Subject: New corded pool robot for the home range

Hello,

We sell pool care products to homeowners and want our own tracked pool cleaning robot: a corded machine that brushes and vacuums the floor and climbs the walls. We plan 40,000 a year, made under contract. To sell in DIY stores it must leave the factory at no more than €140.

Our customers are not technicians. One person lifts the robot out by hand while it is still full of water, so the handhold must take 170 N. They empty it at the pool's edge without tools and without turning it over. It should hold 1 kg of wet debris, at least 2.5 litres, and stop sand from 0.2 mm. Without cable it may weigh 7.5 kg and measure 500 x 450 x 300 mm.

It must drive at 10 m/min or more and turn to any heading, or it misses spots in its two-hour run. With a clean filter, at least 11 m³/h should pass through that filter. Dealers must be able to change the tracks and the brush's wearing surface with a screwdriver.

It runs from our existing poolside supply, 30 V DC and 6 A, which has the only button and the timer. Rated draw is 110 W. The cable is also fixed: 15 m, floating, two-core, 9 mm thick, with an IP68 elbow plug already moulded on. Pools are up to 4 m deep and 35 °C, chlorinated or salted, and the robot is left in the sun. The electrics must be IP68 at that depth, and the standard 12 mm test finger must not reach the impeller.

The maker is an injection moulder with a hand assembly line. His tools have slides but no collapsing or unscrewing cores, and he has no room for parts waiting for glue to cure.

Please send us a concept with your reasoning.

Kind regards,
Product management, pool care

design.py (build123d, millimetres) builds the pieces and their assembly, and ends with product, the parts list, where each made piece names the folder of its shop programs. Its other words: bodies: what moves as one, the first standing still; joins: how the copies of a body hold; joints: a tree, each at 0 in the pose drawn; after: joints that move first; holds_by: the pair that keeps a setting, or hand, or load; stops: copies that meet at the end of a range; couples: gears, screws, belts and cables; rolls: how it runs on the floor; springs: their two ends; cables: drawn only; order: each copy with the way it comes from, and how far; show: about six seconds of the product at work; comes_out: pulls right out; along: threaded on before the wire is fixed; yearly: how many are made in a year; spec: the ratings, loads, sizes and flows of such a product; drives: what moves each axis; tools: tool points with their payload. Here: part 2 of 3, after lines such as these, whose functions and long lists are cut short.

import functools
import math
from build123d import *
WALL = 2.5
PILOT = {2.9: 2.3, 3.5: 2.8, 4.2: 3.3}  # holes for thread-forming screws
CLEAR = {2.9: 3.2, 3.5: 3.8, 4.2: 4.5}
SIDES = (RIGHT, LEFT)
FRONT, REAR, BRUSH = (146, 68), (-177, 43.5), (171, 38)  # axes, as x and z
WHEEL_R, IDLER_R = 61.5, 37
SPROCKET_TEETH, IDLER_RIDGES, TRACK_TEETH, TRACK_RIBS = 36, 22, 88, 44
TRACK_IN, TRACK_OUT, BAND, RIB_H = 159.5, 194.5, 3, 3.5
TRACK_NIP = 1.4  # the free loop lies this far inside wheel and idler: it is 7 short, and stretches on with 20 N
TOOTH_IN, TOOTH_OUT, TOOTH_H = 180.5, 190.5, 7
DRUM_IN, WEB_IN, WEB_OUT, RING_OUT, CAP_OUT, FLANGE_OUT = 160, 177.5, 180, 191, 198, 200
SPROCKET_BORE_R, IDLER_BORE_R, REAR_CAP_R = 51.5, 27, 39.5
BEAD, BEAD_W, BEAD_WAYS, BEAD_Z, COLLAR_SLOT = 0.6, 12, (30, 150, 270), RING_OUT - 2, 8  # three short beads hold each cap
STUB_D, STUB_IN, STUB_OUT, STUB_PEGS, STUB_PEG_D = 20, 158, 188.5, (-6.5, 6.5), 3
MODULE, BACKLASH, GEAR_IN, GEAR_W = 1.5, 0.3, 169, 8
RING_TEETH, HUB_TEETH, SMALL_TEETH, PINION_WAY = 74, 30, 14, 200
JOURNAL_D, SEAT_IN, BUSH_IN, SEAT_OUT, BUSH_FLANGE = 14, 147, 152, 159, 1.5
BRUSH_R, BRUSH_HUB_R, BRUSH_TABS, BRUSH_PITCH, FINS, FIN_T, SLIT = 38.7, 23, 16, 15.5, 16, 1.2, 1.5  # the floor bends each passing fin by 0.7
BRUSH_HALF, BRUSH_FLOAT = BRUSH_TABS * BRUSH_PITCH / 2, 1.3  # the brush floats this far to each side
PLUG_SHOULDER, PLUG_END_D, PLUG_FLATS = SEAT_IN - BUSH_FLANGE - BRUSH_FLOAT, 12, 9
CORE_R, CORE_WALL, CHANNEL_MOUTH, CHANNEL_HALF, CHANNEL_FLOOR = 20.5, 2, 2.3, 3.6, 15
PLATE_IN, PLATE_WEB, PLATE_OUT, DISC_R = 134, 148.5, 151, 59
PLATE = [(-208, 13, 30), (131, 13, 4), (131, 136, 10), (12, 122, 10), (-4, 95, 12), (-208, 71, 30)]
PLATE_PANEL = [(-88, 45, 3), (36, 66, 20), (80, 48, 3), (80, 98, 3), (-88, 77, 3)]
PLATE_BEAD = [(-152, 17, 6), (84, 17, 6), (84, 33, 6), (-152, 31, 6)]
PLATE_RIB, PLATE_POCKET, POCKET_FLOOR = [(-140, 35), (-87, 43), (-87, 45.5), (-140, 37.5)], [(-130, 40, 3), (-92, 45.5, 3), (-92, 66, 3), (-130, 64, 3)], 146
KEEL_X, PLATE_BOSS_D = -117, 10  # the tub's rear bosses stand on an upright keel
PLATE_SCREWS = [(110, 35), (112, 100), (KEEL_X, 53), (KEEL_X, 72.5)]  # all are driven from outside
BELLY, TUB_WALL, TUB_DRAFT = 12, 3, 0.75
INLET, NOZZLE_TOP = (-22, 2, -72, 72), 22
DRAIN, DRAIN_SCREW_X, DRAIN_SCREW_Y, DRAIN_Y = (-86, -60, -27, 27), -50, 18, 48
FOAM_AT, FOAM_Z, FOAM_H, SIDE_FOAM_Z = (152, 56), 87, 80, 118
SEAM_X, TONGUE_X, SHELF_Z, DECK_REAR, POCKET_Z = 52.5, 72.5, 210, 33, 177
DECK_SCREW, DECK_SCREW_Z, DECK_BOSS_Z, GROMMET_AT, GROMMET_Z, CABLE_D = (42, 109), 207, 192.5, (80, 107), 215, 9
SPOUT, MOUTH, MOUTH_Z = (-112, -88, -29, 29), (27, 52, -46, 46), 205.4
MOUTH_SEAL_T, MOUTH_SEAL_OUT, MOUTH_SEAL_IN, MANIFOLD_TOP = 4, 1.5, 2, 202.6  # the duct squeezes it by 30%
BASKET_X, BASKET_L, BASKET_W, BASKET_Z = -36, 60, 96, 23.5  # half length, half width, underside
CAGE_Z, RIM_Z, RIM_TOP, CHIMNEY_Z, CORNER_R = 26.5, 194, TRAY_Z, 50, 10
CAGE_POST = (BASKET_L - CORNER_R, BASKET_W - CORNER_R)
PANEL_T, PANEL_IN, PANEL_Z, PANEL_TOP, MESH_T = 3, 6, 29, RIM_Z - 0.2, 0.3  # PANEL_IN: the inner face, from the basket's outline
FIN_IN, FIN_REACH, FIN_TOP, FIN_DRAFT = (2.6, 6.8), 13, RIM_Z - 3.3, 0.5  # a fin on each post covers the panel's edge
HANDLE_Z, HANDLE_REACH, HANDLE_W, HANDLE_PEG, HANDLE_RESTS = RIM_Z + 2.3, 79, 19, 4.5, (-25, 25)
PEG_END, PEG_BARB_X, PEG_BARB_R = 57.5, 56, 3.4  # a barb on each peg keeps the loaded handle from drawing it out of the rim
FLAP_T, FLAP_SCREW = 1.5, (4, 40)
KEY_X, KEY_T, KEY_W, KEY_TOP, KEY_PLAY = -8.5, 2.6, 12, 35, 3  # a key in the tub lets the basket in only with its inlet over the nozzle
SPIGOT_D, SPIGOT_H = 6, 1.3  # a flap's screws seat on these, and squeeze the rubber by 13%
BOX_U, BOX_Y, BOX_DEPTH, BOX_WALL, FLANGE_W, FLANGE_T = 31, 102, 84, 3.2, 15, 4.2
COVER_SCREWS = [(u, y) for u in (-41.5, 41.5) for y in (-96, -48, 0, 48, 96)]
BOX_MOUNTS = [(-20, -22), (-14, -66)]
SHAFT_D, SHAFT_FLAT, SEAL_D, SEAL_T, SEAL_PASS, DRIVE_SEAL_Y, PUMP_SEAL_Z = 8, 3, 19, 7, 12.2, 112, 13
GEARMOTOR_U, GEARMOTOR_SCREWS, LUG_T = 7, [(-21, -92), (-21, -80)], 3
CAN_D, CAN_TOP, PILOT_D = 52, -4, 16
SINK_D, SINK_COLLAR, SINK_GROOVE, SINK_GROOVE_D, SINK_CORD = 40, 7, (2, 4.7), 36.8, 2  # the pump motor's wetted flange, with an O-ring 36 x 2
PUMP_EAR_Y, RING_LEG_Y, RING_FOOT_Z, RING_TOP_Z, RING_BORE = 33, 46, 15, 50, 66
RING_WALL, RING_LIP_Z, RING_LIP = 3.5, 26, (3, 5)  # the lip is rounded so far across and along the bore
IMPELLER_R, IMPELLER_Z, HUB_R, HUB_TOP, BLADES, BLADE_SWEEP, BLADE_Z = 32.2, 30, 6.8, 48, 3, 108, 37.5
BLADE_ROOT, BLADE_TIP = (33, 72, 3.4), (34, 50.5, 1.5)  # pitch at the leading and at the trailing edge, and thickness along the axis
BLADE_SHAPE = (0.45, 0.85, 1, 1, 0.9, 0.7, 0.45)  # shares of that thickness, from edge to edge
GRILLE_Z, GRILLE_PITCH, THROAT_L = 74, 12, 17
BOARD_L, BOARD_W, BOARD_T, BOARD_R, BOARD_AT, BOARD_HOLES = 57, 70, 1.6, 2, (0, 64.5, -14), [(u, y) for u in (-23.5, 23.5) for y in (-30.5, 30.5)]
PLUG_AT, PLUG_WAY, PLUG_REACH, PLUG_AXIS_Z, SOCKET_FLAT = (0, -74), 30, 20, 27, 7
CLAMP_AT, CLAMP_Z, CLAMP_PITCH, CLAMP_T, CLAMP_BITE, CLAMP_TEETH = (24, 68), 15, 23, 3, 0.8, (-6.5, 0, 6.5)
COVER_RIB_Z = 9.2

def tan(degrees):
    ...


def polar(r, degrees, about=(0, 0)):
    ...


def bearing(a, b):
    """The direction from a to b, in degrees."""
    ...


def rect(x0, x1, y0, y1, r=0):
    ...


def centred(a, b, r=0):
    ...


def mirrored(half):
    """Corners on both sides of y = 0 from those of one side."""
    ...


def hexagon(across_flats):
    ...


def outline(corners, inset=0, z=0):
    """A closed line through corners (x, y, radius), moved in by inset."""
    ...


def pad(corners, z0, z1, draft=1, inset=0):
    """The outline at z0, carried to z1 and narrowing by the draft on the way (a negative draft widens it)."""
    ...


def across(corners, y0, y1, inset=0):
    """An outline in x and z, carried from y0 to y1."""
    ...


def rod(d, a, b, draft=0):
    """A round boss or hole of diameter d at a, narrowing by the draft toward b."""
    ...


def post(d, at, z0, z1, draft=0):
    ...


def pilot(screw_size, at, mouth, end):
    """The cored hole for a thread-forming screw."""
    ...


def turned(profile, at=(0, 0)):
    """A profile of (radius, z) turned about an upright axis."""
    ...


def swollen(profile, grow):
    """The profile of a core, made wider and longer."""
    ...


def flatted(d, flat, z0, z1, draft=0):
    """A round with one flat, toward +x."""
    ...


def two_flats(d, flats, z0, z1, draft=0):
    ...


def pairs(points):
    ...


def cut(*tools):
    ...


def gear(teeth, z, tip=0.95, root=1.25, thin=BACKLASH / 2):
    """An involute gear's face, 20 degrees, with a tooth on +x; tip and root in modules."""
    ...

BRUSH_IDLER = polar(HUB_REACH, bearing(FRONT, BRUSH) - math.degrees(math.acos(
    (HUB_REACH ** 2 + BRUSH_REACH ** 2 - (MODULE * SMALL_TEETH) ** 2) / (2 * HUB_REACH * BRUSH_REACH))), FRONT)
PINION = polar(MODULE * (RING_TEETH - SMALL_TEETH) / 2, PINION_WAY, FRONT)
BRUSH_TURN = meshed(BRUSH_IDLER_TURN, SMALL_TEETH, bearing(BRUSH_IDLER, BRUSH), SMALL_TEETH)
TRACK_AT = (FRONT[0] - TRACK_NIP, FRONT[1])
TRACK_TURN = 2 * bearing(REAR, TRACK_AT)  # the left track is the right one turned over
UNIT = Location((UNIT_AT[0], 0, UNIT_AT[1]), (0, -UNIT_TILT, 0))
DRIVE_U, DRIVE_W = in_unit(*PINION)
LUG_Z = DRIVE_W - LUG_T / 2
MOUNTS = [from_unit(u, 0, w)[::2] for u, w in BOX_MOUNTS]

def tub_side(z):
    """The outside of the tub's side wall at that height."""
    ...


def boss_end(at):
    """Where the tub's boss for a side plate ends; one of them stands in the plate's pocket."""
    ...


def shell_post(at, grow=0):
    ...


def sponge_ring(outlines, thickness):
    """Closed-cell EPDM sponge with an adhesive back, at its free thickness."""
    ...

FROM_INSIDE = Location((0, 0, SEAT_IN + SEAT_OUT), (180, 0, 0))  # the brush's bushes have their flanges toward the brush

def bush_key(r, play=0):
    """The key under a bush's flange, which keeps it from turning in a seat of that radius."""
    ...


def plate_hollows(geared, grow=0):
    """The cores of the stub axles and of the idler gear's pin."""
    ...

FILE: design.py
def plate_pocket(grow=0):
    """The pocket over the rear screw, round its boss."""
    at = PLATE_SCREWS[2]
    return pad(PLATE_POCKET, POCKET_FLOOR - grow, PLATE_OUT + 0.5 - grow / 2, -3, -grow) - post(16 - 2 * grow, at, POCKET_FLOOR - grow, boss_end(at) + WALL - grow, 2)


def web(a, b, z0, z1):
    """A straight rib from a to b."""
    return Location((*a, 0), (0, 0, bearing(a, b))) * pad(rect(0, math.dist(a, b), -1.05, 1.05), z0, z1, 0.6)


def side_plate(geared):
    """x forward, y up, z outward. The geared side has a pin for the brush's idler gear."""
    with BuildPart() as plate:
        add(pad(PLATE, PLATE_OUT, PLATE_IN, -1))
        fillet(plate.faces().sort_by(Axis.Z)[-1].edges(), 2.2)
        add([pad(PLATE_PANEL, PLATE_OUT + 3, PLATE_OUT - 0.5, -30, 1.5), pad(PLATE_BEAD, PLATE_OUT + 3.5, PLATE_OUT - 0.5, -40, 3)])
        cut(pad(PLATE, PLATE_WEB, PLATE_IN - 1, -1, WALL), pad(PLATE_PANEL, PLATE_OUT + 0.5, PLATE_WEB - 0.5, -30, 2.7), pad(PLATE_BEAD, PLATE_OUT + 1, PLATE_WEB - 0.5, -40, 4.2))
        # a lattice keeps the tail from twisting between the rear axle and its screws
        ends = lambda x: [(x, PLATE[0][1] + 1.2), (x, PLATE[5][1] - 1.2 + (x - PLATE[5][0]) * tan(bearing(PLATE[5], PLATE[4])))]
        aft, middle, fore = ends(REAR[0] + 12), ends(KEEL_X - 10), ends(KEEL_X + 10)
        bars = [middle, fore, (aft[0], middle[1]), (aft[1], middle[0]), (REAR, aft[0]), (REAR, aft[1]), (REAR, (PLATE[0][0] + 1.2, REAR[1]))]
        inside = pad(PLATE, PLATE_OUT - 1, PLATE_IN, 0, 0.8) + pad(PLATE_BEAD, PLATE_OUT + 2, PLATE_WEB, -40, 3.7)
        add([web(a, b, PLATE_OUT + 2, PLATE_IN + 0.6) & inside for a, b in bars])
        add([post(28, REAR, PLATE_WEB + 1, PLATE_IN + 0.6, 0.6), pad(PLATE_POCKET, POCKET_FLOOR - WALL, PLATE_WEB + 1, -3, -WALL)])
        cut(plate_pocket())
        add(pad(PLATE_RIB, PLATE_OUT - 0.5, PLATE_OUT + 2.8))
        # the dish that closes the wheel, and the brush's support with its stay
        add(turned([(0, PLATE_WEB), (DISC_R - 1.5, PLATE_WEB), (DISC_R, PLATE_WEB + 1.5), (DISC_R - 0.2, DRUM_IN - 1.5), (DISC_R - 2.3, DRUM_IN - 1.5), (DISC_R - 2.6, PLATE_OUT), (0, PLATE_OUT)], FRONT))
        add(turned([(15.2, PLATE_WEB + 1), (17.8, PLATE_WEB + 1), (17.4, BRUSH_HALF + 5), (15.6, BRUSH_HALF + 5)], BRUSH))
        add(pad([(BRUSH[0], BRUSH[1] + 16.5), (BRUSH[0] + 2.8, BRUSH[1] + 16.5), (163.8, 93), (161, 93)], PLATE_WEB + 1, PLATE_IN))
        add(pad(rect(PLATE[1][0] - 1.5, PLATE[1][0] + 0.7, PLATE[1][1] + 3, 2 * FRONT[1] - PLATE[1][1]), PLATE_WEB + 1, PLATE_IN))
        # stub axles, and ribs in the dish that keep the gears' axes parallel
        for at in (FRONT, REAR):
            add(turned([(0, PLATE_WEB + 1), (14.2, PLATE_WEB + 1), (14, STUB_IN), (STUB_D / 2 + 0.15, STUB_IN), (STUB_D / 2 - 0.15, STUB_OUT - 0.5), (STUB_D / 2 - 0.65, STUB_OUT), (0, STUB_OUT)], at))
            add([post(STUB_PEG_D, (at[0] + x, at[1]), STUB_OUT - 1, STUB_OUT + 2, 1) for x in STUB_PEGS])
        foot, top = PLATE_OUT - 0.5, GEAR_IN - 1.5
        ribs = [web(polar(12.5, way, FRONT), polar(DISC_R - 1.5, way, FRONT), foot, top) for way in (0, 50, 100, 165, 240, bearing(FRONT, BRUSH), bearing(FRONT, BRUSH_IDLER))]
        room = turned([(0, foot), (DISC_R, foot), (DISC_R, STUB_IN - 0.5), (DISC_R - 3, STUB_IN - 0.5), (DISC_R - 12, top), (22, top), (15, STUB_IN - 0.5), (0, STUB_IN - 0.5)], FRONT)
        add([rib & room for rib in ribs] + [turned([(29.9, foot), (32.1, foot), (31.9, top), (30.1, top)], FRONT)])
        cut(post(JOURNAL_D + 11, PINION, PLATE_OUT + 4, GEAR_IN, -1), post(JOURNAL_D + 6, BRUSH, SEAT_OUT - 0.5, GEAR_IN, -1))
        if geared:
            add(turned([(0, PLATE_WEB + 1), (7.6, PLATE_WEB + 1), (7.3, GEAR_IN - 0.3), (5, GEAR_IN - 0.3), (4.9, GEAR_IN + GEAR_W - 0.8), (4.4, GEAR_IN + GEAR_W - 0.3), (0, GEAR_IN + GEAR_W - 0.3)], BRUSH_IDLER))
        # bush seats
        r = JOURNAL_D / 2 + 2
        seat = turned([(0, SEAT_IN), (r - 1.4, SEAT_IN), (r - 1.3, BUSH_IN - 0.3), (r, BUSH_IN - 0.3), (r, SEAT_OUT - 0.5), (r + 0.5, SEAT_OUT), (0, SEAT_OUT)]) + bush_key(r, 0.2)
        add([post(2 * r + 5, at, SEAT_IN, SEAT_OUT, 0.75) for at in (BRUSH, PINION)])
        cut(Pos(*BRUSH) * FROM_INSIDE * seat, Pos(*PINION) * seat)
        cut(*plate_hollows(geared))
        # two sockets locate the plate on the tub's bosses, the rear one with play lengthwise; a driver reaches the motor unit's screws
        add(post(PLATE_BOSS_D + 4.4, PLATE_SCREWS[0], PLATE_WEB + 1, PLATE_WEB - 4, 1))
        for (x, y), play in ((PLATE_SCREWS[0], 0), (PLATE_SCREWS[2], 0.5)):
            half, end = PLATE_BOSS_D / 2 + 0.08, boss_end((x, y))
            cut(pad(rect(x - half - play, x + half + play, y - half, y + half, half - 0.1), end, end - 4.5, -2))
        cut(*(post(CLEAR[4.2] + 0.5 * (x < 0), (x, y), POCKET_FLOOR, PLATE_OUT) for x, y in PLATE_SCREWS), *(post(9.5, at, PLATE_WEB, PLATE_OUT + 4) for at in MOUNTS))
        cut(*(pilot(4.2, at, STUB_OUT, STUB_OUT - 16) for at in (FRONT, REAR)))
    return plate.part


def make_right_side_plate():
    return side_plate(True)


def make_left_side_plate():
    with BuildPart() as plate:
        add(mirror(side_plate(False), Plane.XZ, mode=Mode.PRIVATE))
    return plate.part


DRAIN_FLAP = rect(DRAIN[0] - 4, DRAIN_SCREW_X + 7, DRAIN[2] - 4, DRAIN[3] + 4, 4)


def make_drain_flap():
    """Suction holds it against the belly; it falls open when the robot is lifted."""
    with BuildPart() as flap:
        add(pad(DRAIN_FLAP, 0, FLAP_T, 0))
        cut(*(post(SPIGOT_D + 0.2, (DRAIN_SCREW_X, y), 0, FLAP_T) for y in (-DRAIN_SCREW_Y, DRAIN_SCREW_Y)))
    return flap.part


def make_front_float():
    """With the side floats it leaves the robot 0.6 kg heavy in water, and rights it."""
    with BuildPart() as block:
        add(pad(mirrored([(124, 118, 6), (146, 118, 20), (171, 68, 80)]), 0, FOAM_H, 1.5))
        cut(*(post(13.1, at, 0, FOAM_H, 1.15) for at in pairs([FOAM_AT])))
    return block.part


def make_side_float():
    """It is pushed tight onto one of the tub's tapered posts, and the shell holds it down."""
    with BuildPart() as block:
        add(pad(rect(-21, 47, -14.8, 14.8, 5), SIDE_FOAM_Z, DECK_BOSS_Z - 0.1, 1))
        cut(shell_post((0, 0), -0.2))
    return block.part


# ---------------------------------------------------------------- Wheels, tracks and gears; z points outward along each axle
def hub():
    """The bearing hub of wheel and idler, which runs wet on the stub axle."""
    r = STUB_D / 2 + 0.15
    return turned([(r + 0.65, STUB_IN + 0.3), (12.8, STUB_IN + 0.3), (13.1, WEB_IN + 1), (12.9, STUB_OUT - 0.3), (r - 0.15, STUB_OUT - 0.3), (r + 0.15, STUB_IN + 0.8)])


def snap_ring(r):
    """The ring outside the web, with the beads that hold the cap; they slope both ways, so that it can be pried off."""
    bead = turned([(r + 1, RING_OUT - 0.1), (r + 0.15, RING_OUT - 0.1), (r - BEAD, BEAD_Z + 0.3), (r - BEAD, BEAD_Z - 1), (r + 1, BEAD_Z - 1)])
    beads = [Rot(0, 0, way) * (bead & pad(rect(0, r + 2, -BEAD_W / 2, BEAD_W / 2), BEAD_Z - 1, RING_OUT, 0)) for way in BEAD_WAYS]
    return turned([(r - 0.1, WEB_OUT - 1), (r + 2.6, WEB_OUT - 1), (r + 2.4, RING_OUT), (r + 0.2, RING_OUT)]) + beads


def bead_windows(r):
    """The windows in the web, through which the mould forms the undersides of the beads."""
    blade = turned([(r - 3.5, WEB_IN - 1), (r + 0.4, WEB_IN - 1), (r + 0.15, BEAD_Z - 0.85), (r - BEAD - 0.1, BEAD_Z), (r - 3, BEAD_Z)])
    return [Rot(0, 0, way) * (blade & pad(rect(0, r + 2, -BEAD_W / 2 - 0.5, BEAD_W / 2 + 0.5), WEB_IN - 1, RING_OUT)) for way in BEAD_WAYS]


def spokes(count, reach):
    return [Rot(0, 0, 360 * k / count) * pad(rect(12, reach + 1, -0.8, 0.8), WEB_OUT - 1, WEB_OUT + 3, 0) for k in range(count)]


def make_front_wheel():
    with BuildPart() as wheel:
        add(turned([(57.7, DRUM_IN), (WHEEL_R - 0.2, DRUM_IN), (WHEEL_R, WEB_OUT), (12, WEB_OUT), (12, WEB_IN), (50, WEB_IN), (50, WEB_IN - GEAR_W), (57.5, WEB_IN - GEAR_W)]))
        # the ring gear for the drive pinion, and the hub gear for the brush
        extrude(gear(RING_TEETH, WEB_IN, tip=1.2, root=0.75, thin=-BACKLASH / 2), GEAR_W + 1, dir=(0, 0, -1), mode=Mode.SUBTRACT)
        extrude(gear(HUB_TEETH, WEB_IN, tip=0.9), GEAR_W, dir=(0, 0, -1))
        cut(post(36, (0, 0), WEB_IN, DRUM_IN, -1))
        add([hub(), snap_ring(SPROCKET_BORE_R)])
        add(spokes(6, SPROCKET_BORE_R))
        # sprocket teeth that stand between those of the track, and grooves in the drum
        with BuildSketch(Plane.XY.offset(WEB_OUT)):
            with PolarLocations(58, SPROCKET_TEETH, 180 / SPROCKET_TEETH):
                add(Face(outline([(-4.6, -2), (2, -2), (3.2, -1.2), (3.2, 1.2), (2, 2), (-4.6, 2)])))
        extrude(amount=GEAR_W)
        cut(*(post(3.4, polar(WHEEL_R + 0.2, 360 * k / SPROCKET_TEETH), DRUM_IN, WEB_IN, 1) for k in range(SPROCKET_TEETH)))
        cut(*bead_windows(SPROCKET_BORE_R), *(post(10, polar(43, way + 60), WEB_IN, WEB_OUT) for way in BEAD_WAYS))
    return wheel.part


def make_rear_idler():
    r = IDLER_R + TRACK_NIP
    with BuildPart() as idler:
        add(turned([(r - 4, DRUM_IN), (r - 1.7, DRUM_IN), (r - 1.4, WEB_IN), (r, WEB_IN), (r, WEB_OUT), (12, WEB_OUT), (12, WEB_IN), (r - 4.3, WEB_IN)]))
        add([Rot(0, 0, 360 * k / IDLER_RIDGES) * pad([(r - 3, -2.2), (r - 0.05, -1), (r - 0.05, 1), (r - 3, 2.2)], WEB_IN, DRUM_IN, 0.6) for k in range(IDLER_RIDGES)])
        add([hub(), snap_ring(IDLER_BORE_R)])
        add(spokes(6, IDLER_BORE_R))
        cut(*bead_windows(IDLER_BORE_R), *(post(7, polar(21, way + 60), WEB_IN, WEB_OUT) for way in BEAD_WAYS))
    return idler.part


def snap_collar(r):
    """The collar under a cap; two slots let it spring, and it snaps 0.4 behind the beads of a ring of that bore."""
    r -= BEAD + 0.1
    collar = turned([(r - 1.6, CAP_OUT - 2), (r + 1.6, CAP_OUT - 2), (r + 1.5, RING_OUT), (r, RING_OUT), (r, BEAD_Z - 0.1), (r + 0.5, BEAD_Z - 0.6),
                     (r + 0.5, BEAD_Z - 1.2), (r - 0.4, BEAD_Z - 3.7), (r - 1.4, BEAD_Z - 3.7)])
    return collar - pad(centred(r + 3, COLLAR_SLOT / 2), BEAD_Z - 4, RING_OUT)


def pry_notch(r):
    """A notch in a cap's skirt for a screwdriver's blade."""
    return pad(rect(-r - 1, 2.8 - r, -4, 4), RING_OUT - 0.1, RING_OUT + 2.5, 3)


def make_front_cap():
    r = WHEEL_R - 0.5
    with BuildPart() as cap:
        add(turned([(0, CAP_OUT), (1.6, CAP_OUT), (2.8, CAP_OUT - 0.7), (3.4, CAP_OUT - 0.3), (r - 6.5, CAP_OUT - 0.7), (r - 5.5, CAP_OUT), (r - 0.8, CAP_OUT), (r - 0.1, CAP_OUT - 0.7),
                    (r, RING_OUT), (r - 1.8, RING_OUT), (r - 2, CAP_OUT - 2.7), (0, CAP_OUT - 2.4)]))
        add(snap_collar(SPROCKET_BORE_R))
        cut(pry_notch(r))
    return cap.part


def make_rear_cap():
    r = IDLER_R - 0.3
    with BuildPart() as cap:
        add(turned([(0, CAP_OUT), (8.6, CAP_OUT), (9, CAP_OUT - 0.6), (9.4, CAP_OUT), (23, CAP_OUT), (23.3, CAP_OUT - 1.6), (24.3, CAP_OUT - 1.6), (24.6, CAP_OUT - 0.3),
                    (r - 4, CAP_OUT - 0.3), (r - 0.5, FLANGE_OUT), (REAR_CAP_R - 0.6, FLANGE_OUT), (REAR_CAP_R, FLANGE_OUT - 0.6), (REAR_CAP_R, FLANGE_OUT - WALL), (r, FLANGE_OUT - WALL),
                    (r - 0.2, RING_OUT), (r - 2.2, RING_OUT), (r - 2.6, CAP_OUT - 2.8), (25, CAP_OUT - 3.4), (22, CAP_OUT - 3.4), (21, CAP_OUT - WALL), (0, CAP_OUT - WALL)]))
        add(snap_collar(IDLER_BORE_R))
        cut(pry_notch(r))
    return cap.part


def make_retainer():
    """Holds a wheel on its stub axle, where two pegs keep it from turning its screw loose, or a float on its post."""
    with BuildPart() as retainer:
        with BuildSketch():
            Circle(12.8)
            Circle(CLEAR[4.2] / 2, mode=Mode.SUBTRACT)
            with Locations(*((x, 0) for x in STUB_PEGS)):
                Circle(STUB_PEG_D / 2 + 0.15, mode=Mode.SUBTRACT)
        extrude(amount=WALL)
        chamfer(retainer.edges().filter_by(GeomType.CIRCLE).group_by(SortBy.RADIUS)[-1].sort_by(Axis.Z)[-1], 0.6)
    return retainer.part


def track_line(out):
    """The free loop, that far outside its inner face; about the middle of its front bend."""
    rear = (REAR[0] - TRACK_AT[0], REAR[1] - TRACK_AT[1])
    top = TRACK_TURN + 90
    a, b = WHEEL_R + out, IDLER_R + out
    return [Edge.make_three_point_arc(polar(a, -90), polar(a, 0), polar(a, top)), Edge.make_line(polar(a, top), polar(b, top, rear)),
            Edge.make_three_point_arc(polar(b, top, rear), polar(b, 180, rear), polar(b, 270, rear)), Edge.make_line(polar(b, 270, rear), polar(a, -90))]


def along_track(count):
    """Evenly spaced places on the band's middle line, y pointing inward."""
    edges, places = track_line(BAND / 2), []
    for k in range(count):
        s = k * sum(e.length for e in edges) / count
        for edge in edges:
            if s <= edge.length:
                break
            s -= edge.length
        places.append(Location(edge.position_at(s / edge.length), (0, 0, bearing((0, 0), tuple(edge.tangent_at(s / edge.length))))))
    return places


def make_track():
    half = BAND / 2
    with BuildPart() as belt:
        with BuildSketch(Plane.XY.offset(TRACK_IN)):
            add(Face(Wire(track_line(BAND))))
            with Locations(*along_track(TRACK_RIBS)):
                add(Face(outline([(-5.6, 0), (-5.2, -half + 0.3), (-2.6, -half - 1), (-1.2, -half - RIB_H), (1.2, -half - RIB_H), (2.6, -half - 1), (5.2, -half + 0.3), (5.6, 0)])))
            add(Face(Wire(track_line(0))), mode=Mode.SUBTRACT)
        extrude(amount=TRACK_OUT - TRACK_IN)
        with BuildSketch(Plane.XY.offset(TOOTH_IN)):
            with Locations(*along_track(TRACK_TEETH)):
                add(Face(outline([(-2.4, 0), (2.4, 0), (1.2, half + TOOTH_H), (-1.2, half + TOOTH_H)])))
        extrude(amount=TOOTH_OUT - TOOTH_IN)
    return belt.part


def make_drive_pinion():
    """Its sleeve reaches through side plate and tub onto the gearmotor's flatted shaft."""
    start = DRIVE_SEAL_Y + 1
    with BuildPart() as pinion:
        extrude(gear(SMALL_TEETH, GEAR_IN), GEAR_W, dir=(0, 0, 1))
        add(turned([(0, start), (6.2, start), (6.65, start + 0.5), (JOURNAL_D / 2 + 0.1, SEAT_OUT + 2), (8.25, SEAT_OUT + 2), (8.45, GEAR_IN), (0, GEAR_IN)]))
        cut(flatted(SHAFT_D + 0.35, SHAFT_FLAT + 0.18, start, start + 15.5, 0.6), post(SHAFT_D + 1.1, (0, 0), start, start + 0.5, 45))
        cut(post(9.6, (0, 0), GEAR_IN + GEAR_W, start + 18, 1))
    return pinion.part


def make_brush_idler():
    with BuildPart() as idler:
        extrude(gear(SMALL_TEETH, GEAR_IN), GEAR_W, dir=(0, 0, 1))
        cut(post(10.25, (0, 0), GEAR_IN, GEAR_IN + GEAR_W), post(11.2, (0, 0), GEAR_IN, GEAR_IN + 0.6, 45))
    return idler.part


def make_brush_gear():
    """It stands between side plate and wheel, and the brush's end floats in it."""
    with BuildPart() as wheel:
        extrude(Rot(0, 0, BRUSH_TURN) * gear(SMALL_TEETH, GEAR_IN), GEAR_W, dir=(0, 0, 1))
        add(post(16.6, (0, 0), GEAR_IN, SEAT_OUT + 0.3, 1.2))
        cut(two_flats(PLUG_END_D + 0.45, PLUG_FLATS + 0.45, SEAT_OUT, GEAR_IN + GEAR_W, 0.55), post(PLUG_END_D + 2, (0, 0), SEAT_OUT, SEAT_OUT + 0.9, 45))
    return wheel.part


def make_bush():
    """Six crush ribs keep it tight in its seat; its key keeps it from turning, and the shoulder of the part that runs in it shuts it in."""
    bore, outside, flange = JOURNAL_D / 2 + 0.2, JOURNAL_D / 2 + 2, 11.5
    with BuildPart() as part:
        add(turned([(bore + 0.5, BUSH_IN), (outside - 0.45, BUSH_IN), (outside - 0.08, BUSH_IN + 1), (outside - 0.02, SEAT_OUT), (flange, SEAT_OUT), (flange, SEAT_OUT + BUSH_FLANGE),
                    (bore + 0.4, SEAT_OUT + BUSH_FLANGE), (bore, SEAT_OUT + BUSH_FLANGE - 0.4), (bore + 0.08, BUSH_IN + 0.4)]))
        add([bush_key(outside), *(post(1.4, polar(outside - 0.55, 30 + 60 * k), SEAT_OUT, BUSH_IN + 1.5, 0.6) for k in range(6))])
    return part.part

def make_brush_skin():
    """Half of the brush, about the y axis. Its hooked edges slide into the core's channels; they are soft enough to be pulled out and pressed in where the brush stands."""
    leg, barb, lip, foot = CHANNEL_MOUTH, CHANNEL_HALF - 0.3, CORE_R - CORE_WALL - 0.2, CHANNEL_FLOOR + 0.5
    hook = [(BRUSH_HUB_R - 1, 0.1), (foot, 0.1), (foot, leg - 0.6), (lip - 0.6, barb), (lip, barb), (lip, leg), (BRUSH_HUB_R - 1, leg)]
    with BuildPart() as skin:
        with BuildSketch(Plane.XZ):
            Circle(BRUSH_HUB_R)
            Circle(CORE_R, mode=Mode.SUBTRACT)
            add(Face(outline(rect(-BRUSH_R, BRUSH_R, 0.1, BRUSH_R))), mode=Mode.INTERSECT)
            add([Face(outline([(way * x, z) for x, z in hook])) for way in SIDES])
        extrude(amount=BRUSH_HALF, both=True)
        with BuildSketch(*(Plane.XZ.offset((k + 0.5) * BRUSH_PITCH - BRUSH_HALF) for k in range(BRUSH_TABS))):
            with PolarLocations(0, FINS // 2, 180 / FINS, 180):
                add(Face(outline([(BRUSH_HUB_R - 1, -FIN_T * 0.75), (BRUSH_R - 0.05, -FIN_T / 2), (BRUSH_R - 0.05, FIN_T / 2), (BRUSH_HUB_R - 1, FIN_T * 0.75)])))
        extrude(amount=(BRUSH_PITCH - SLIT) / 2, both=True)
    return skin.part


def channels(grow=0):
    """The walls round the core's two channels."""
    return [rect(way * (CHANNEL_FLOOR - CORE_WALL - grow), way * (CORE_R + 5), -CHANNEL_HALF - CORE_WALL - grow, CHANNEL_HALF + CORE_WALL + grow, 2) for way in SIDES]


def core_section():
    lip = CORE_R - CORE_WALL
    with BuildSketch(mode=Mode.PRIVATE) as section:
        Circle(CORE_R)
        Circle(lip, mode=Mode.SUBTRACT)
        add([Face(outline(corners)) for corners in channels()])
        Circle(CORE_R, mode=Mode.INTERSECT)
        for way in SIDES:
            half = [(CHANNEL_FLOOR, CHANNEL_HALF, 0.5), (lip, CHANNEL_HALF, 0.4), (lip, CHANNEL_MOUTH, 0.4), (CORE_R - 0.7, CHANNEL_MOUTH), (CORE_R + 1, CHANNEL_MOUTH + 1)]
            add(Face(outline(mirrored([(way * x, *rest) for x, *rest in half]))), mode=Mode.SUBTRACT)
    return section.face()


def make_brush_core():
    with BuildPart() as core:
        extrude(core_section(), BRUSH_HALF, both=True)
    return core.part


PLUG_END = GEAR_IN + GEAR_W - 2.5


def plug_hollow(grow=0):
    step = SEAT_OUT - BRUSH_FLOAT - 3
    return turned(swollen([(0, BRUSH_HALF - 1), (6.2, BRUSH_HALF - 1), (5.9, PLUG_SHOULDER - WALL), (4.3, PLUG_SHOULDER - WALL), (4.1, step), (2.3, step), (2.1, PLUG_END - WALL), (0, PLUG_END - WALL)], grow))


def make_brush_plug():
    """Keyed in the core, and tight on four crush ribs; its journal runs in the side plate, and its flatted end takes the brush gear."""
    flange, step, r = BRUSH_HALF + WALL, SEAT_OUT - BRUSH_FLOAT - 0.2, CORE_R - CORE_WALL - 0.05
    with BuildPart() as plug:
        add(turned([(r - 2.3, BRUSH_HALF), (r - 2.1, BRUSH_HALF - 14), (r - 0.6, BRUSH_HALF - 14), (r - 0.15, BRUSH_HALF - 13), (r, BRUSH_HALF)]))
        cut(*(pad(corners, BRUSH_HALF, BRUSH_HALF - 15, -0.6) for corners in channels(0.05)))
        add([post(1.6, polar(r - 0.55, 45 + 90 * k), BRUSH_HALF, BRUSH_HALF - 11, 0.6) for k in range(4)])
        add(turned([(0, BRUSH_HALF), (BRUSH_HUB_R + 1, BRUSH_HALF), (BRUSH_HUB_R + 1, flange), (8.8, flange), (8.6, PLUG_SHOULDER), (JOURNAL_D / 2 + 0.08, PLUG_SHOULDER),
                    (JOURNAL_D / 2 - 0.07, step - 0.5), (JOURNAL_D / 2 - 0.57, step), (0, step)]))
        add(two_flats(PLUG_END_D + 0.25, PLUG_FLATS + 0.25, step, PLUG_END, 0.55))
        cut(plug_hollow(), *(post(4, (0, side * 12.5), BRUSH_HALF, flange) for side in SIDES))  # the holes flood the core
    return plug.part


# ---------------------------------------------------------------- Motor unit
BOX_PLAN = centred(BOX_U, BOX_Y, 6)
GROOVE_AT, CORD = 3.8, 2.5  # the O-ring lies this far outside the box's room


def box_room(grow=0):
    return pad(BOX_PLAN, 0, -BOX_DEPTH - grow, 0.75, -grow)


def make_motor_box():
    with BuildPart() as box:
        add(box_room(BOX_WALL))
        fillet(box.faces().sort_by(Axis.Z)[0].edges(), 3)
        add(pad(BOX_PLAN, 0, -FLANGE_T, 1, -FLANGE_W))
        add([post(7.6, at, -2, -14, 1) for at in COVER_SCREWS])
        rib = pad(rect(BOX_U, BOX_U + 9, -1.2, 1.2), -2, -60, 0.6) - across([(BOX_U + 8.5, -12), (BOX_U + 1, -62), (BOX_U + 12, -62), (BOX_U + 12, -12)], -3, 3)
        add([Location((0, y, 0), (0, 0, 0 if u > 0 else 180)) * rib for u, y in COVER_SCREWS if abs(y) < 90])
        for side in SIDES:
            add(rod(SEAL_D + 6, (DRIVE_U, side * (BOX_Y - 4), DRIVE_W), (DRIVE_U, side * DRIVE_SEAL_Y, DRIVE_W), 1))
            for (u, w), (x, z) in zip(BOX_MOUNTS, MOUNTS):
                end = side * (tub_side(z) - TUB_WALL - 0.08)
                add(rod(9.2, (u, side * BOX_Y, w), (u, end, w), 1))
                cut(rod(PILOT[4.2] + 0.1, (u, end, w), (u, side * (BOX_Y + BOX_WALL + 1), w), 0.55))
        cut(box_room())
        cut(pad(BOX_PLAN, -1.9, 0, 0, -GROOVE_AT - 1.7) - pad(BOX_PLAN, -1.9, 0, 0, -GROOVE_AT + 1.7))
        cut(*(pilot(3.5, at, 0, -12) for at in COVER_SCREWS))
        for side in SIDES:
            shaft = lambda less: (DRIVE_U, side * (DRIVE_SEAL_Y - less), DRIVE_W)
            cut(rod(SEAL_D, shaft(0), shaft(SEAL_T)), rod(SEAL_D + 1, shaft(0), shaft(0.6), 45), rod(SEAL_PASS, shaft(0), shaft(15)))
        add([post(8, at, -BOX_DEPTH - 1, LUG_Z, 1) for at in pairs(GEARMOTOR_SCREWS)])
        cut(*(pilot(3.5, at, LUG_Z, -BOX_DEPTH + 1) for at in pairs(GEARMOTOR_SCREWS)))
    return box.part


CLAMP_SCREWS = [(way * CLAMP_PITCH / 2, 0) for way in SIDES]
BOARD_STANDS = [(BOARD_AT[0] + u, BOARD_AT[1] + y) for u, y in BOARD_HOLES]


def make_box_cover():
    r, (u, y) = SINK_D / 2, CLAMP_AT
    with BuildPart() as cover:
        add(pad(BOX_PLAN, 0, BOX_WALL, 1, -FLANGE_W))
        add(pad(BOX_PLAN, 0, -11, 1.2, 0.3) - pad(BOX_PLAN, 0, -11, -0.75, 2.9))  # the lip locates the cover, stiffens it, and keeps the leads off the O-ring
        add([pad(rect(-BOX_U, BOX_U, at - 1.1, at + 1.1), 1, COVER_RIB_Z) for at in (-92, -56, 54, 92)])
        add(post(SINK_D + 6.4, (0, 0), 1, SINK_COLLAR, 1))
        cut(turned([(0, 0), (r + 0.55, 0), (r + 0.05, 1.2), (r, SINK_COLLAR), (0, SINK_COLLAR)]))
        add([post(7.8, (0, at), 1, z, 0.75) for at in (-PUMP_EAR_Y, PUMP_EAR_Y) for z in (CAN_TOP, 10)] + [post(8, (0, at), 1, RING_FOOT_Z, 1) for at in (-RING_LEG_Y, RING_LEG_Y)])
        cut(*(pilot(3.5, (0, at), CAN_TOP, 7.5) for at in (-PUMP_EAR_Y, PUMP_EAR_Y)), *(pilot(3.5, (0, at), RING_FOOT_Z, BOX_WALL - 0.5) for at in (-RING_LEG_Y, RING_LEG_Y)))
        add([post(6.6, at, 1, BOARD_AT[2], 1) for at in BOARD_STANDS])
        cut(*(pilot(2.9, at, BOARD_AT[2], -1) for at in BOARD_STANDS))
        # the socket's flat keeps it from turning while its nut is tightened
        cut(*(post(CLEAR[3.5], at, 0, BOX_WALL) for at in COVER_SCREWS), Pos(*PLUG_AT) * flatted(16.2, SOCKET_FLAT + 0.1, 0, BOX_WALL))
        # the saddle of the cable clamp: three teeth between two bosses
        add([pad(rect(u - CLAMP_PITCH / 2, u + CLAMP_PITCH / 2, y + at - 1.1, y + at + 1.1), 1, CLAMP_Z) for at in CLAMP_TEETH] + [post(8, (u + x, y), 1, CLAMP_Z, 1) for x, _ in CLAMP_SCREWS])
        cut(rod(CABLE_D - 2 * CLAMP_BITE, (u, y - 9, CLAMP_Z), (u, y + 9, CLAMP_Z)), *(pilot(3.5, (u + x, y), CLAMP_Z, BOX_WALL) for x, _ in CLAMP_SCREWS))
    return cover.part


def make_cable_clamp():
    """A bridge whose three teeth meet those of the saddle, and bite into the jacket all round."""
    half, bore = CLAMP_TEETH[-1] + 3, CABLE_D + 1
    with BuildPart() as clamp:
        add([pad(centred(CLAMP_PITCH / 2 + 5, half, 3), 0, CLAMP_T), rod(bore + 2 * WALL, (0, -half, 0), (0, half, 0)) & pad(centred(10, half), 0, 10)])
        cut(rod(bore, (0, -half, 0), (0, half, 0)))
        add([pad(rect(-5.4, 5.4, y - 0.8, y + 0.8), 0, bore / 2 + 0.2, -1) & rod(bore + 1, (0, -half, 0), (0, half, 0)) for y in CLAMP_TEETH])
        cut(rod(CABLE_D - 2 * CLAMP_BITE, (0, -half, 0), (0, half, 0)), *(post(CLEAR[3.5], at, 0, CLAMP_T) for at in CLAMP_SCREWS))
    return clamp.part


SINK_R, SINK_PILOT_R, SINK_LEAD, SINK_CHAMFER = SINK_D / 2 - 0.05, PILOT_D / 2 + 0.05, (0.6, 1.6), 0.5


def make_motor_flange():
    """The pump motor's face is bedded on it in heat-sink paste; its boss stands in the pump's flow, and carries the shaft seal."""
    r, seat, top = SINK_R, SEAL_D / 2, PUMP_SEAL_Z
    outside = [(CAN_D / 2, CAN_TOP), (CAN_D / 2, 0), (r, 0), (r, SINK_GROOVE[0]), *((SINK_GROOVE_D / 2, z) for z in SINK_GROOVE), (r, SINK_GROOVE[1]), (r, top - SINK_LEAD[1]), (r - SINK_LEAD[0], top)]
    inside = [(seat + SINK_CHAMFER, top), (seat, top - SINK_CHAMFER), (seat, top - SEAL_T), (SINK_PILOT_R, top - SEAL_T), (SINK_PILOT_R, CAN_TOP + SINK_CHAMFER), (SINK_PILOT_R + SINK_CHAMFER, CAN_TOP)]
    with BuildPart() as flange:
        add(turned(outside + inside))
    return flange.part


def make_flange_seal():
    with BuildPart() as seal:
        Torus((SINK_GROOVE_D + SINK_CORD) / 2 - 0.2, SINK_CORD / 2)
    return seal.part


def make_box_seal():
    path = outline(BOX_PLAN, -GROOVE_AT, CORD / 2 - 2.2)
    with BuildPart() as seal:
        add(Solid.sweep(Face(Wire.make_circle(CORD / 2, Plane(path @ 0, z_dir=path % 0))), path))
    return seal.part


def make_shaft_seal():
    lip, rim = SHAFT_D / 2 - 0.15, SEAL_D / 2 + 0.15  # as sold: tight on the shaft and in the bore
    with BuildPart() as seal:
        add(turned([(lip, 0), (rim, 0), (rim, SEAL_T), (7.8, SEAL_T), (7.8, 2.5), (5.6, 2.5), (5.6, SEAL_T - 1), (lip, SEAL_T - 1)]))
    return seal.part


def make_gearmotor():
    """About its output's height; its lug lies at that height, so that it can be turned over for the left side."""
    axis = lambda y, u=GEARMOTOR_U: (u, y, 0)
    with BuildPart() as motor:
        add([rod(42, axis(-99.5), axis(-75)), rod(36, axis(-75), axis(-33)), rod(12, axis(-33), axis(-31)), rod(12, axis(-99.5, DRIVE_U), axis(-104.5, DRIVE_U))])
        add(pad(rect(-26, 0, -97, -75.5, 2), -LUG_T / 2, LUG_T / 2, 0))
        cut(*(post(CLEAR[3.5], at, -LUG_T, LUG_T) for at in GEARMOTOR_SCREWS), rod(SHAFT_D + 0.06, axis(-105, DRIVE_U), axis(-84, DRIVE_U)))
    return motor.part


def make_gearmotor_shaft():
    with BuildPart() as shaft:
        add([post(SHAFT_D, (0, 0), 84.1, DRIVE_SEAL_Y + 0.7), flatted(SHAFT_D, SHAFT_FLAT, DRIVE_SEAL_Y, DRIVE_SEAL_Y + 16)])
    return shaft.part


def make_pump_motor():
    with BuildPart() as motor:
        add(turned([(0, -82), (9, -82), (9, -78), (CAN_D / 2 - 2, -78), (CAN_D / 2, -76), (CAN_D / 2, CAN_TOP), (PILOT_D / 2, CAN_TOP), (PILOT_D / 2, 2.5), (0, 2.5)]))
        with BuildSketch(Plane.XY.offset(CAN_TOP - 4)):
            SlotCenterToCenter(2 * PUMP_EAR_Y, 10, rotation=90)
            with GridLocations(1, 2 * PUMP_EAR_Y, 1, 2):
                Circle(CLEAR[3.5] / 2, mode=Mode.SUBTRACT)
        extrude(amount=4)
        cut(turned([(0, -70), (15.5, -70), (15.5, -14), (SHAFT_D / 2 + 0.03, -14), (SHAFT_D / 2 + 0.03, 3), (0, 3)]))
    return motor.part


PUMP_SHAFT_END = IMPELLER_Z + 12


def make_pump_rotor():
    with BuildPart() as rotor:
        add([post(30, (0, 0), -69.9, -14.1), post(SHAFT_D, (0, 0), -15, IMPELLER_Z), flatted(SHAFT_D, SHAFT_FLAT, IMPELLER_Z, PUMP_SHAFT_END)])
        cut(post(3, (0, 0), PUMP_SHAFT_END, PUMP_SHAFT_END - 9))
    return rotor.part


def blade(k, r0, r1, under=None, beyond=0):
    """A cambered, left-handed blade between two radii, or all that lies so far under its middle: turning counter-clockwise, it lifts the water and tightens its screw."""
    sections = []
    for step, share in enumerate(BLADE_SHAPE):
        a = -beyond + (BLADE_SWEEP + 2 * beyond) * step / (len(BLADE_SHAPE) - 1)
        ends = []
        for r in (r0, r1):
            lead, trail, thick = (root + (tip - root) * (r - HUB_R) / (IMPELLER_R - HUB_R) for root, tip in zip(BLADE_ROOT, BLADE_TIP))
            rise = lambda turn: turn * (lead + (trail - lead) * turn / BLADE_SWEEP / 2) / 360
            z = BLADE_Z + rise(a) - rise(BLADE_SWEEP / 2)
            ends.append([(*polar(r, 360 * k / BLADES - a), z + h) for h in ((-under, 0) if under else (-share * thick / 2, share * thick / 2))])
        sections.append(Wire.make_polygon([*ends[0], *reversed(ends[1])]))
    return Solid.make_loft(sections)


def make_impeller():
    with BuildPart() as impeller:
        add(post(2 * HUB_R, (0, 0), IMPELLER_Z, HUB_TOP, 0.6))
        add([blade(k, 5.6, IMPELLER_R) for k in range(BLADES)])
        add([blade(k, 5, 9, 20, -0.5) & post(2 * HUB_R + 0.7, (0, 0), HUB_TOP, IMPELLER_Z, 0.6) for k in range(BLADES)])  # under the blades the hub's draft is reversed
        cut(flatted(SHAFT_D + 0.3, SHAFT_FLAT + 0.15, IMPELLER_Z, PUMP_SHAFT_END, 0.6), post(3.4, (0, 0), IMPELLER_Z, HUB_TOP), post(6.6, (0, 0), HUB_TOP, PUMP_SHAFT_END + WALL, 1))
    return impeller.part


HOOD_BASE = centred(37.5, 52, 26)
MOUTH_SEAL = [rect(MOUTH[0] + inset, MOUTH[1] - inset, MOUTH[2] + inset, MOUTH[3] - inset, 10 - inset) for inset in (-MOUTH_SEAL_OUT, MOUTH_SEAL_IN)]


def make_pump_ring():
    legs, r = [(0, -RING_LEG_Y), (0, RING_LEG_Y)], RING_BORE / 2
    with BuildPart() as ring:
        add(pad(HOOD_BASE, RING_TOP_Z - WALL, RING_TOP_Z + 3, 1, -2.2))
        cut(pad(HOOD_BASE, RING_TOP_Z, RING_TOP_Z + 3, -1, -0.15))
        add([post(RING_BORE + 2 * RING_WALL, (0, 0), RING_TOP_Z - 1, RING_LIP_Z, 0.6)] + [post(13.4, at, RING_TOP_Z - 1, RING_FOOT_Z, 1) for at in legs])
        # the bore, with a rounded lip that leads the water onto the blades' tips
        with BuildSketch(Plane.XZ):
            with BuildLine():
                lip = EllipticalCenterArc((r - 0.1 + RING_LIP[0], RING_LIP_Z + RING_LIP[1]), *RING_LIP, start_angle=180, arc_size=90)
                Polyline(lip @ 1, (0, RING_LIP_Z), (0, RING_TOP_Z), (r + 0.15, RING_TOP_Z), lip @ 0)
            make_face()
        revolve(axis=Axis.Z, mode=Mode.SUBTRACT)
        add([Rot(0, 0, a) * pad(rect(r + 2.4, r + 6.3, -1.3, 1.3), RING_TOP_Z - 1, 9, 0.55) for a in range(0, 360, 20)])  # bars keep fingers from the impeller
        cut(*(post(9, at, RING_TOP_Z, RING_FOOT_Z + WALL, 1) for at in legs), *(post(CLEAR[3.5], at, RING_FOOT_Z, RING_TOP_Z) for at in legs))
    return ring.part


def hood(inset=0):
    """The manifold's outside, or its passage: from the pump ring to the mouth of the lid's duct."""
    foot = [outline([(x - 0.3 * inset * (x > 0), y, r) for x, y, r in HOOD_BASE], inset + rise * tan(1), RING_TOP_Z + rise) for rise in (0, 3)]
    mouth = outline(rect(*MOUTH, 10), 1.6 * inset - MOUTH_SEAL_OUT, MANIFOLD_TOP - 0.3 * inset)  # the wall thickens to the seal's land
    return Solid.make_loft([*foot, UNIT.inverse() * mouth], ruled=True)


def throat():
    """The manifold's mouth, and the room under it down to the grille."""
    return Solid.make_loft([Pos(0, 0, -down) * UNIT.inverse() * outline(MOUTH_SEAL[1], down * tan(3.5), MANIFOLD_TOP) for down in (-1, THROAT_L)], ruled=True)


def make_manifold():
    deck = UNIT.inverse() * pad(centred(150, 150), SHELF_Z - WALL - 0.2, 260, 0)
    with BuildPart() as manifold:
        add(hood())
        add([pad(rect(0, 14, y - 1.3, y + 1.3), RING_TOP_Z + 15, 105, 0.6) - deck for y in (-18, 18)])  # the deck holds it down by these fins
        cut(hood(2))
        # a grille keeps fingers from the impeller; it lies under the mouth, where the passage is wide
        add([pad(rect(-40, 30, k * GRILLE_PITCH - 1.05, k * GRILLE_PITCH + 1.05), 104, GRILLE_Z, 0.55) & hood(1.4) for k in range(-3, 4)])
        cut(throat())
    return manifold.part


def make_mouth_seal():
    return sponge_ring(MOUTH_SEAL, MOUTH_SEAL_T)


def make_board():
    with BuildPart() as board:
        with BuildSketch():
            RectangleRounded(BOARD_L, BOARD_W, BOARD_R)
            with Locations(*BOARD_HOLES):
                Circle(CLEAR[2.9] / 2, mode=Mode.SUBTRACT)
        extrude(amount=BOARD_T)
    return board.part


def make_drying_pad():
    with BuildPart() as pad_:
        Box(36, 50, 8, align=(Align.CENTER, Align.CENTER, Align.MIN))
        fillet(pad_.edges().group_by(Axis.Z)[-1], 3)
    return pad_.part


def make_socket():
    """Two-pole panel socket with an M16 x 1.5 thread; z = 0 is the panel's outer face."""
    with BuildPart() as socket:
        add([flatted(16, SOCKET_FLAT, -12, 0), turned([(0, 0), (10.5, 0), (10.5, 3), (7, 3), (7, 14), (0, 14)])])
    return socket.part


def make_socket_nut():
    with BuildPart() as nut:
        add(pad(hexagon(19), 0, 4, 0))
        cut(post(16, (0, 0), 0, 4))
    return nut.part


def make_plug():
    """An elbow, moulded onto the cable; its ring screws onto the socket."""
    z = PLUG_AXIS_Z - BOX_WALL
    with BuildPart() as plug:
        add(turned([(7, 4), (10.5, 4), (10.5, 15), (8, 16), (8, z + 5), (6, z + 7), (0, z + 7), (0, 14), (7, 14)]))
        add(rod(13, (0, 0, z), (*polar(PLUG_REACH, PLUG_WAY), z), 2))
    return plug.part


# ---------------------------------------------------------------- Basket
BASKET_PLAN = centred(BASKET_L, BASKET_W, CORNER_R)
CAGE_POSTS = [(a * CAGE_POST[0], b * CAGE_POST[1]) for a in SIDES for b in SIDES]
BASKET_INLET = rect(INLET[0] - BASKET_X, INLET[1] - BASKET_X, INLET[2], INLET[3], 6)
INLET_FLAP = rect(FLAP_SCREW[0] - 7, BASKET_INLET[1][0] + 3, INLET[2] - 3, INLET[3] + 3, 5)
CAGE_WALL_TOP, CLASP_X, CAGE_POST_TOP_R = 38, 20, 6.9
CAGE_POST_PROFILE = [(0, CAGE_Z), (8.9, CAGE_Z), (8.4, 70), (7.9, 110), (7.4, 153), (CAGE_POST_TOP_R, RIM_Z), (0, RIM_Z)]
RIM_PLAN = [(a * x, b * y, 4) for a, b, turn in ((1, 1, 1), (-1, 1, -1), (-1, -1, 1), (1, -1, -1)) for x, y in ((BASKET_L - 6, 75), (39, BASKET_W - 6))[::turn]]


def band(inset, width, z0, z1, draft=0):
    """A wall that follows the basket's outline."""
    return pad(BASKET_PLAN, z0, z1, draft, inset) - pad(BASKET_PLAN, z0, z1, -draft, inset + width)


def cage_hollows(grow=0):
    """The cores of the posts, and the pockets under the feet of their fins."""
    profile = [(0, CAGE_Z - 1), (6.8 + grow, CAGE_Z - 1), (5.1 + grow, RIM_Z - 2 + grow), (3.5 - grow, RIM_Z - 2 + grow), (3.3 - grow, RIM_Z - 12 + grow), (0, RIM_Z - 12 + grow)]
    pocket = lambda out, half, side: pad(rect(out - 4.8, out - 2, side * (half - FIN_REACH + 1.8), side * (half - 6.9)), CAGE_Z - 1, CAGE_WALL_TOP - 1.5 + grow, 1, -grow)
    return [turned(profile, at) for at in CAGE_POSTS] + [Rot(0, 0, way) * pocket(out, half, side) for way, out, half in PANEL_SIDES for side in SIDES]


PANEL_SIDES = [(0, BASKET_L, CAGE_POST[1]), (180, BASKET_L, CAGE_POST[1]), (270, BASKET_W, CAGE_POST[0]), (90, BASKET_W, CAGE_POST[0])]  # way, distance, half of the posts' pitch


def make_basket_cage():
    with BuildPart() as cage:
        add(band(0, 9, CAGE_Z, PANEL_Z))
        add(band(0, 2.8, PANEL_Z, CAGE_WALL_TOP, 1))
        for way, out, half in PANEL_SIDES:
            # the flow presses each panel outward against these fins
            fins = [pad(rect(out - FIN_IN[1], out - FIN_IN[0], side * (half - FIN_REACH), side * (half - 1)), PANEL_Z, FIN_TOP, FIN_DRAFT) for side in SIDES]
            lip = pad(rect(out - PANEL_IN - 1.9, out - PANEL_IN - 0.3, 17 - half, half - 17), PANEL_Z, PANEL_Z + 3, 2)
            add([Rot(0, 0, way) * feature for feature in (*fins, lip)])
        add([turned(CAGE_POST_PROFILE, at) for at in CAGE_POSTS])
        cut(*cage_hollows())
        cut(*(pilot(3.5, at, RIM_Z, RIM_Z - 13) for at in CAGE_POSTS))
    return cage.part


def peg_seats(grow=0):
    """Seats for the handle's pegs, wider round their barbs; open below, where the panels close them."""
    seat = lambda r, y0, y1: across([(-r - 0.1, RIM_Z - 4), (r + 0.1, RIM_Z - 4), (r, HANDLE_Z + r, r - 0.1), (-r, HANDLE_Z + r, r - 0.1)], y0, y1).rotate(Axis.Z, 90)
    end = PEG_END + 0.5 + grow
    return seat(HANDLE_PEG / 2 + 0.2 + grow, -end, end) + [seat(PEG_BARB_R + 0.2 + grow, side * (PEG_BARB_X - 0.4 - grow), side * end) for side in SIDES]


REST_Z = HANDLE_Z - HANDLE_W / 2 + (HANDLE_REACH - 4) * tan(0.6)


def handle_rests():
    """Hooks on the rim's short sides, on which the folded handle lies."""
    y, tip = BASKET_W - 7.4, HANDLE_REACH - 4
    hook = across([(y, RIM_TOP - 2), (y - 3, RIM_TOP - 3), (y - 4.5, REST_Z, 3), (tip, REST_Z), (tip, REST_Z - 2.5), (y - 0.8, REST_Z - 5, 4)], -3, 3)
    blade = lambda z: pad(rect(tip - 2, y + 2, -1.3, 1.3), REST_Z - 1.5, z, 0.6)
    return [Location((x, 0, 0), (0, 0, 90 * side)) * (hook & (blade(RIM_TOP) + blade(REST_Z - 6))) for x in HANDLE_RESTS for side in SIDES]


def make_basket_rim():
    with BuildPart() as rim:
        add(pad(BASKET_PLAN, RIM_Z, RIM_Z + WALL, 0))
        add([pad(RIM_PLAN, RIM_Z + 1, RIM_TOP, 0.75, -0.3), pad(RIM_PLAN, RIM_Z + 1, RIM_Z - 3, 0, 0.3), band(0, 2.8, RIM_Z, RIM_Z - 3)])
        add([across([(-5.6, RIM_Z + 1), (5.6, RIM_Z + 1), (5.4, HANDLE_Z + 5.4, 5), (-5.4, HANDLE_Z + 5.4, 5)], y0, y1).rotate(Axis.Z, 90) & pad(BASKET_PLAN, RIM_Z, RIM_TOP, 1, 0.1) for y0, y1 in ((53, 60), (-60, -53))])
        cut(pad(RIM_PLAN, RIM_Z - 4, RIM_TOP + 1, -0.75, 2.1))
        cut(*(post(15, at, RIM_Z, RIM_Z - 4) for at in CAGE_POSTS), *(post(CLEAR[3.5], at, RIM_Z, RIM_Z + 4) for at in CAGE_POSTS))
        cut(peg_seats())
        add(handle_rests())
    return rim.part


def panel_outline(half):
    """A filter panel between two posts that stand half from the middle; y is the height."""
    reach = half - math.sqrt(CAGE_POST_TOP_R ** 2 - (CORNER_R - PANEL_IN) ** 2) - 0.3
    return rect(-reach, reach, PANEL_Z, PANEL_TOP)


def panel_field(half):
    return rect(-half + 17, half - 17, CAGE_WALL_TOP + 5, RIM_Z - 16, 3)


FIN_LEAN = (FIN_TOP - PANEL_Z) * tan(FIN_DRAFT)


def panel_edge(half, side, reach):
    """The strip of a panel that lies within reach of a post's middle, as high as the post's fin."""
    return [(side * x, y) for x, y in ((half - reach, PANEL_Z), (half, PANEL_Z), (half, FIN_TOP + 0.2), (half - reach + FIN_LEAN, FIN_TOP + 0.2))]


def panel_step(half, side):
    return pad(panel_edge(half, side, FIN_REACH + 0.4), -WALL, PANEL_T, -1.5)


def filter_panel(half):
    (x0, z0, _), _, (x1, z1, _), _ = panel_field(half)
    with BuildPart() as panel:
        add(pad(panel_outline(half), 0, PANEL_T, 0))
        cut(*(pad(rect(a, b, c, d, 2), 0, PANEL_T, 0) for a, b in ((x0, -2), (2, x1)) for c, d in ((z0, (z0 + z1) / 2 - 2), ((z0 + z1) / 2 + 2, z1))))
        add([pad(rect(x - 1.1, x + 1.1, PANEL_Z + 5, RIM_Z - 10), 0, -10, 0.75) for x in (x0 - 1.6, 0, x1 + 1.6)])  # ribs keep it from bowing when the mesh clogs
        # each edge is stepped back, and lies 4 deep behind the fin of its post
        for side in SIDES:
            add(pad(panel_edge(half, side, 16), 0, -WALL, 0))
            cut(panel_step(half, side))
            face = PANEL_IN - FIN_IN[1] - 0.2
            tongue = lambda y, lean: Wire.make_polygon([(side * (half - less + lean), y, z) for less, z in ((14, -WALL), (9, -WALL), (9, face + lean), (14, face + lean))])
            add(Solid.make_loft([tongue(PANEL_Z, 0), tongue(FIN_TOP + 0.2, FIN_LEAN)], ruled=True))
    return panel.part


def make_long_panel():
    return filter_panel(CAGE_POST[1])


def make_short_panel():
    return filter_panel(CAGE_POST[0])


def mesh(half):
    with BuildPart() as cloth:
        add(pad(panel_field(half), 0, MESH_T, 0, -3))
    return cloth.part


def make_long_mesh():
    return mesh(CAGE_POST[1])


def make_short_mesh():
    return mesh(CAGE_POST[0])


def clasp_windows():
    return [pad(rect(x - 7, x + 7, side * (BASKET_W - 2.5), side * (BASKET_W + 0.1)), BASKET_Z - 1, CAGE_Z, 0) for x in (-CLASP_X, CLASP_X) for side in SIDES]


def key_pocket(grow=0):
    """The pocket under the basket's floor, which takes the tub's key."""
    return Pos(KEY_X, 0) * pad(centred(KEY_T / 2 + KEY_PLAY, KEY_W / 2 + KEY_PLAY, 1), BASKET_Z, KEY_TOP + KEY_PLAY + grow, 1, -grow)


def make_basket_floor():
    screws = pairs([FLAP_SCREW])
    with BuildPart() as floor:
        add(pad(BASKET_PLAN, BASKET_Z, CAGE_Z, 0))
        add(pad(BASKET_INLET, BASKET_Z + 1, CHIMNEY_Z, 1, -2.6))
        add([post(8, at, BASKET_Z + 1, CHIMNEY_Z, 1) for at in screws] + [pad(rect(FLAP_SCREW[0] - 1.3, FLAP_SCREW[0] + 1.3, -66, 66), BASKET_Z + 1, CHIMNEY_Z, 0.75)])
        add([post(SPIGOT_D, at, CHIMNEY_Z, CHIMNEY_Z + SPIGOT_H) for at in screws])
        cut(pad(BASKET_INLET, CHIMNEY_Z + 1, BASKET_Z - 1, -1), *(pilot(3.5, at, CHIMNEY_Z + SPIGOT_H, BASKET_Z + 2) for at in screws))
        add(key_pocket(WALL))
        cut(key_pocket())
        # two ribs locate it inside the cage's foot, and four clasps catch over that foot
        add([pad(rect(way * (BASKET_L - 11.2), way * (BASKET_L - 9.3), -60, 60), CAGE_Z - 0.5, PANEL_Z, 2) for way in SIDES])
        y, z = BASKET_W + 0.1, CAGE_WALL_TOP + 0.1
        clasp = across([(y - 3, BASKET_Z), (y + 2, BASKET_Z), (y + 1.6, z + 3.5), (y + 0.6, z + 3.5), (y - 1, z + 0.6), (y - 1, z), (y - 0.15, z), (y, CAGE_Z), (y - 3, CAGE_Z)], -8, 8)
        clasp &= pad(rect(y - 5, y + 5, -6.5, 6.5), BASKET_Z, z + 5, 0.75)
        add([Location((x, 0, 0), (0, 0, 90 * side)) * clasp for x in (-CLASP_X, CLASP_X) for side in SIDES])
        add([pad(rect(x - 11, x + 11, side * (y - 1), side * (y + 2)), BASKET_Z, CAGE_Z, 0) for x in (-CLASP_X, CLASP_X) for side in SIDES])
        cut(*clasp_windows())
    return floor.part


def make_inlet_flap():
    with BuildPart() as flap:
        add(pad(INLET_FLAP, 0, FLAP_T, 0))
        cut(*(post(SPIGOT_D + 0.2, at, 0, FLAP_T) for at in pairs([FLAP_SCREW])))
    return flap.part


def make_flap_strip():
    with BuildPart() as strip:
        with BuildSketch():
            with Locations((FLAP_SCREW[0], 0)):
                RectangleRounded(11, 132, 3)
            with Locations(*pairs([FLAP_SCREW])):
                Circle(CLEAR[3.5] / 2, mode=Mode.SUBTRACT)
        extrude(amount=WALL)
    return strip.part


HANDLE_HALF, HANDLE_DEEP, GRIP_DEEP = BASKET_L - 8.4, 4.2, 6.5


def bail(depth):
    """All that lies deeper than depth inside the handle's outline; the grip is deeper than the legs."""
    half, top = HANDLE_HALF - HANDLE_REACH * tan(1), HANDLE_REACH - (GRIP_DEEP - HANDLE_DEEP if depth else 0)
    return across([(-HANDLE_HALF, -12), (HANDLE_HALF, -12), (half, top, 15), (-half, top, 15)], -15, 15, depth)
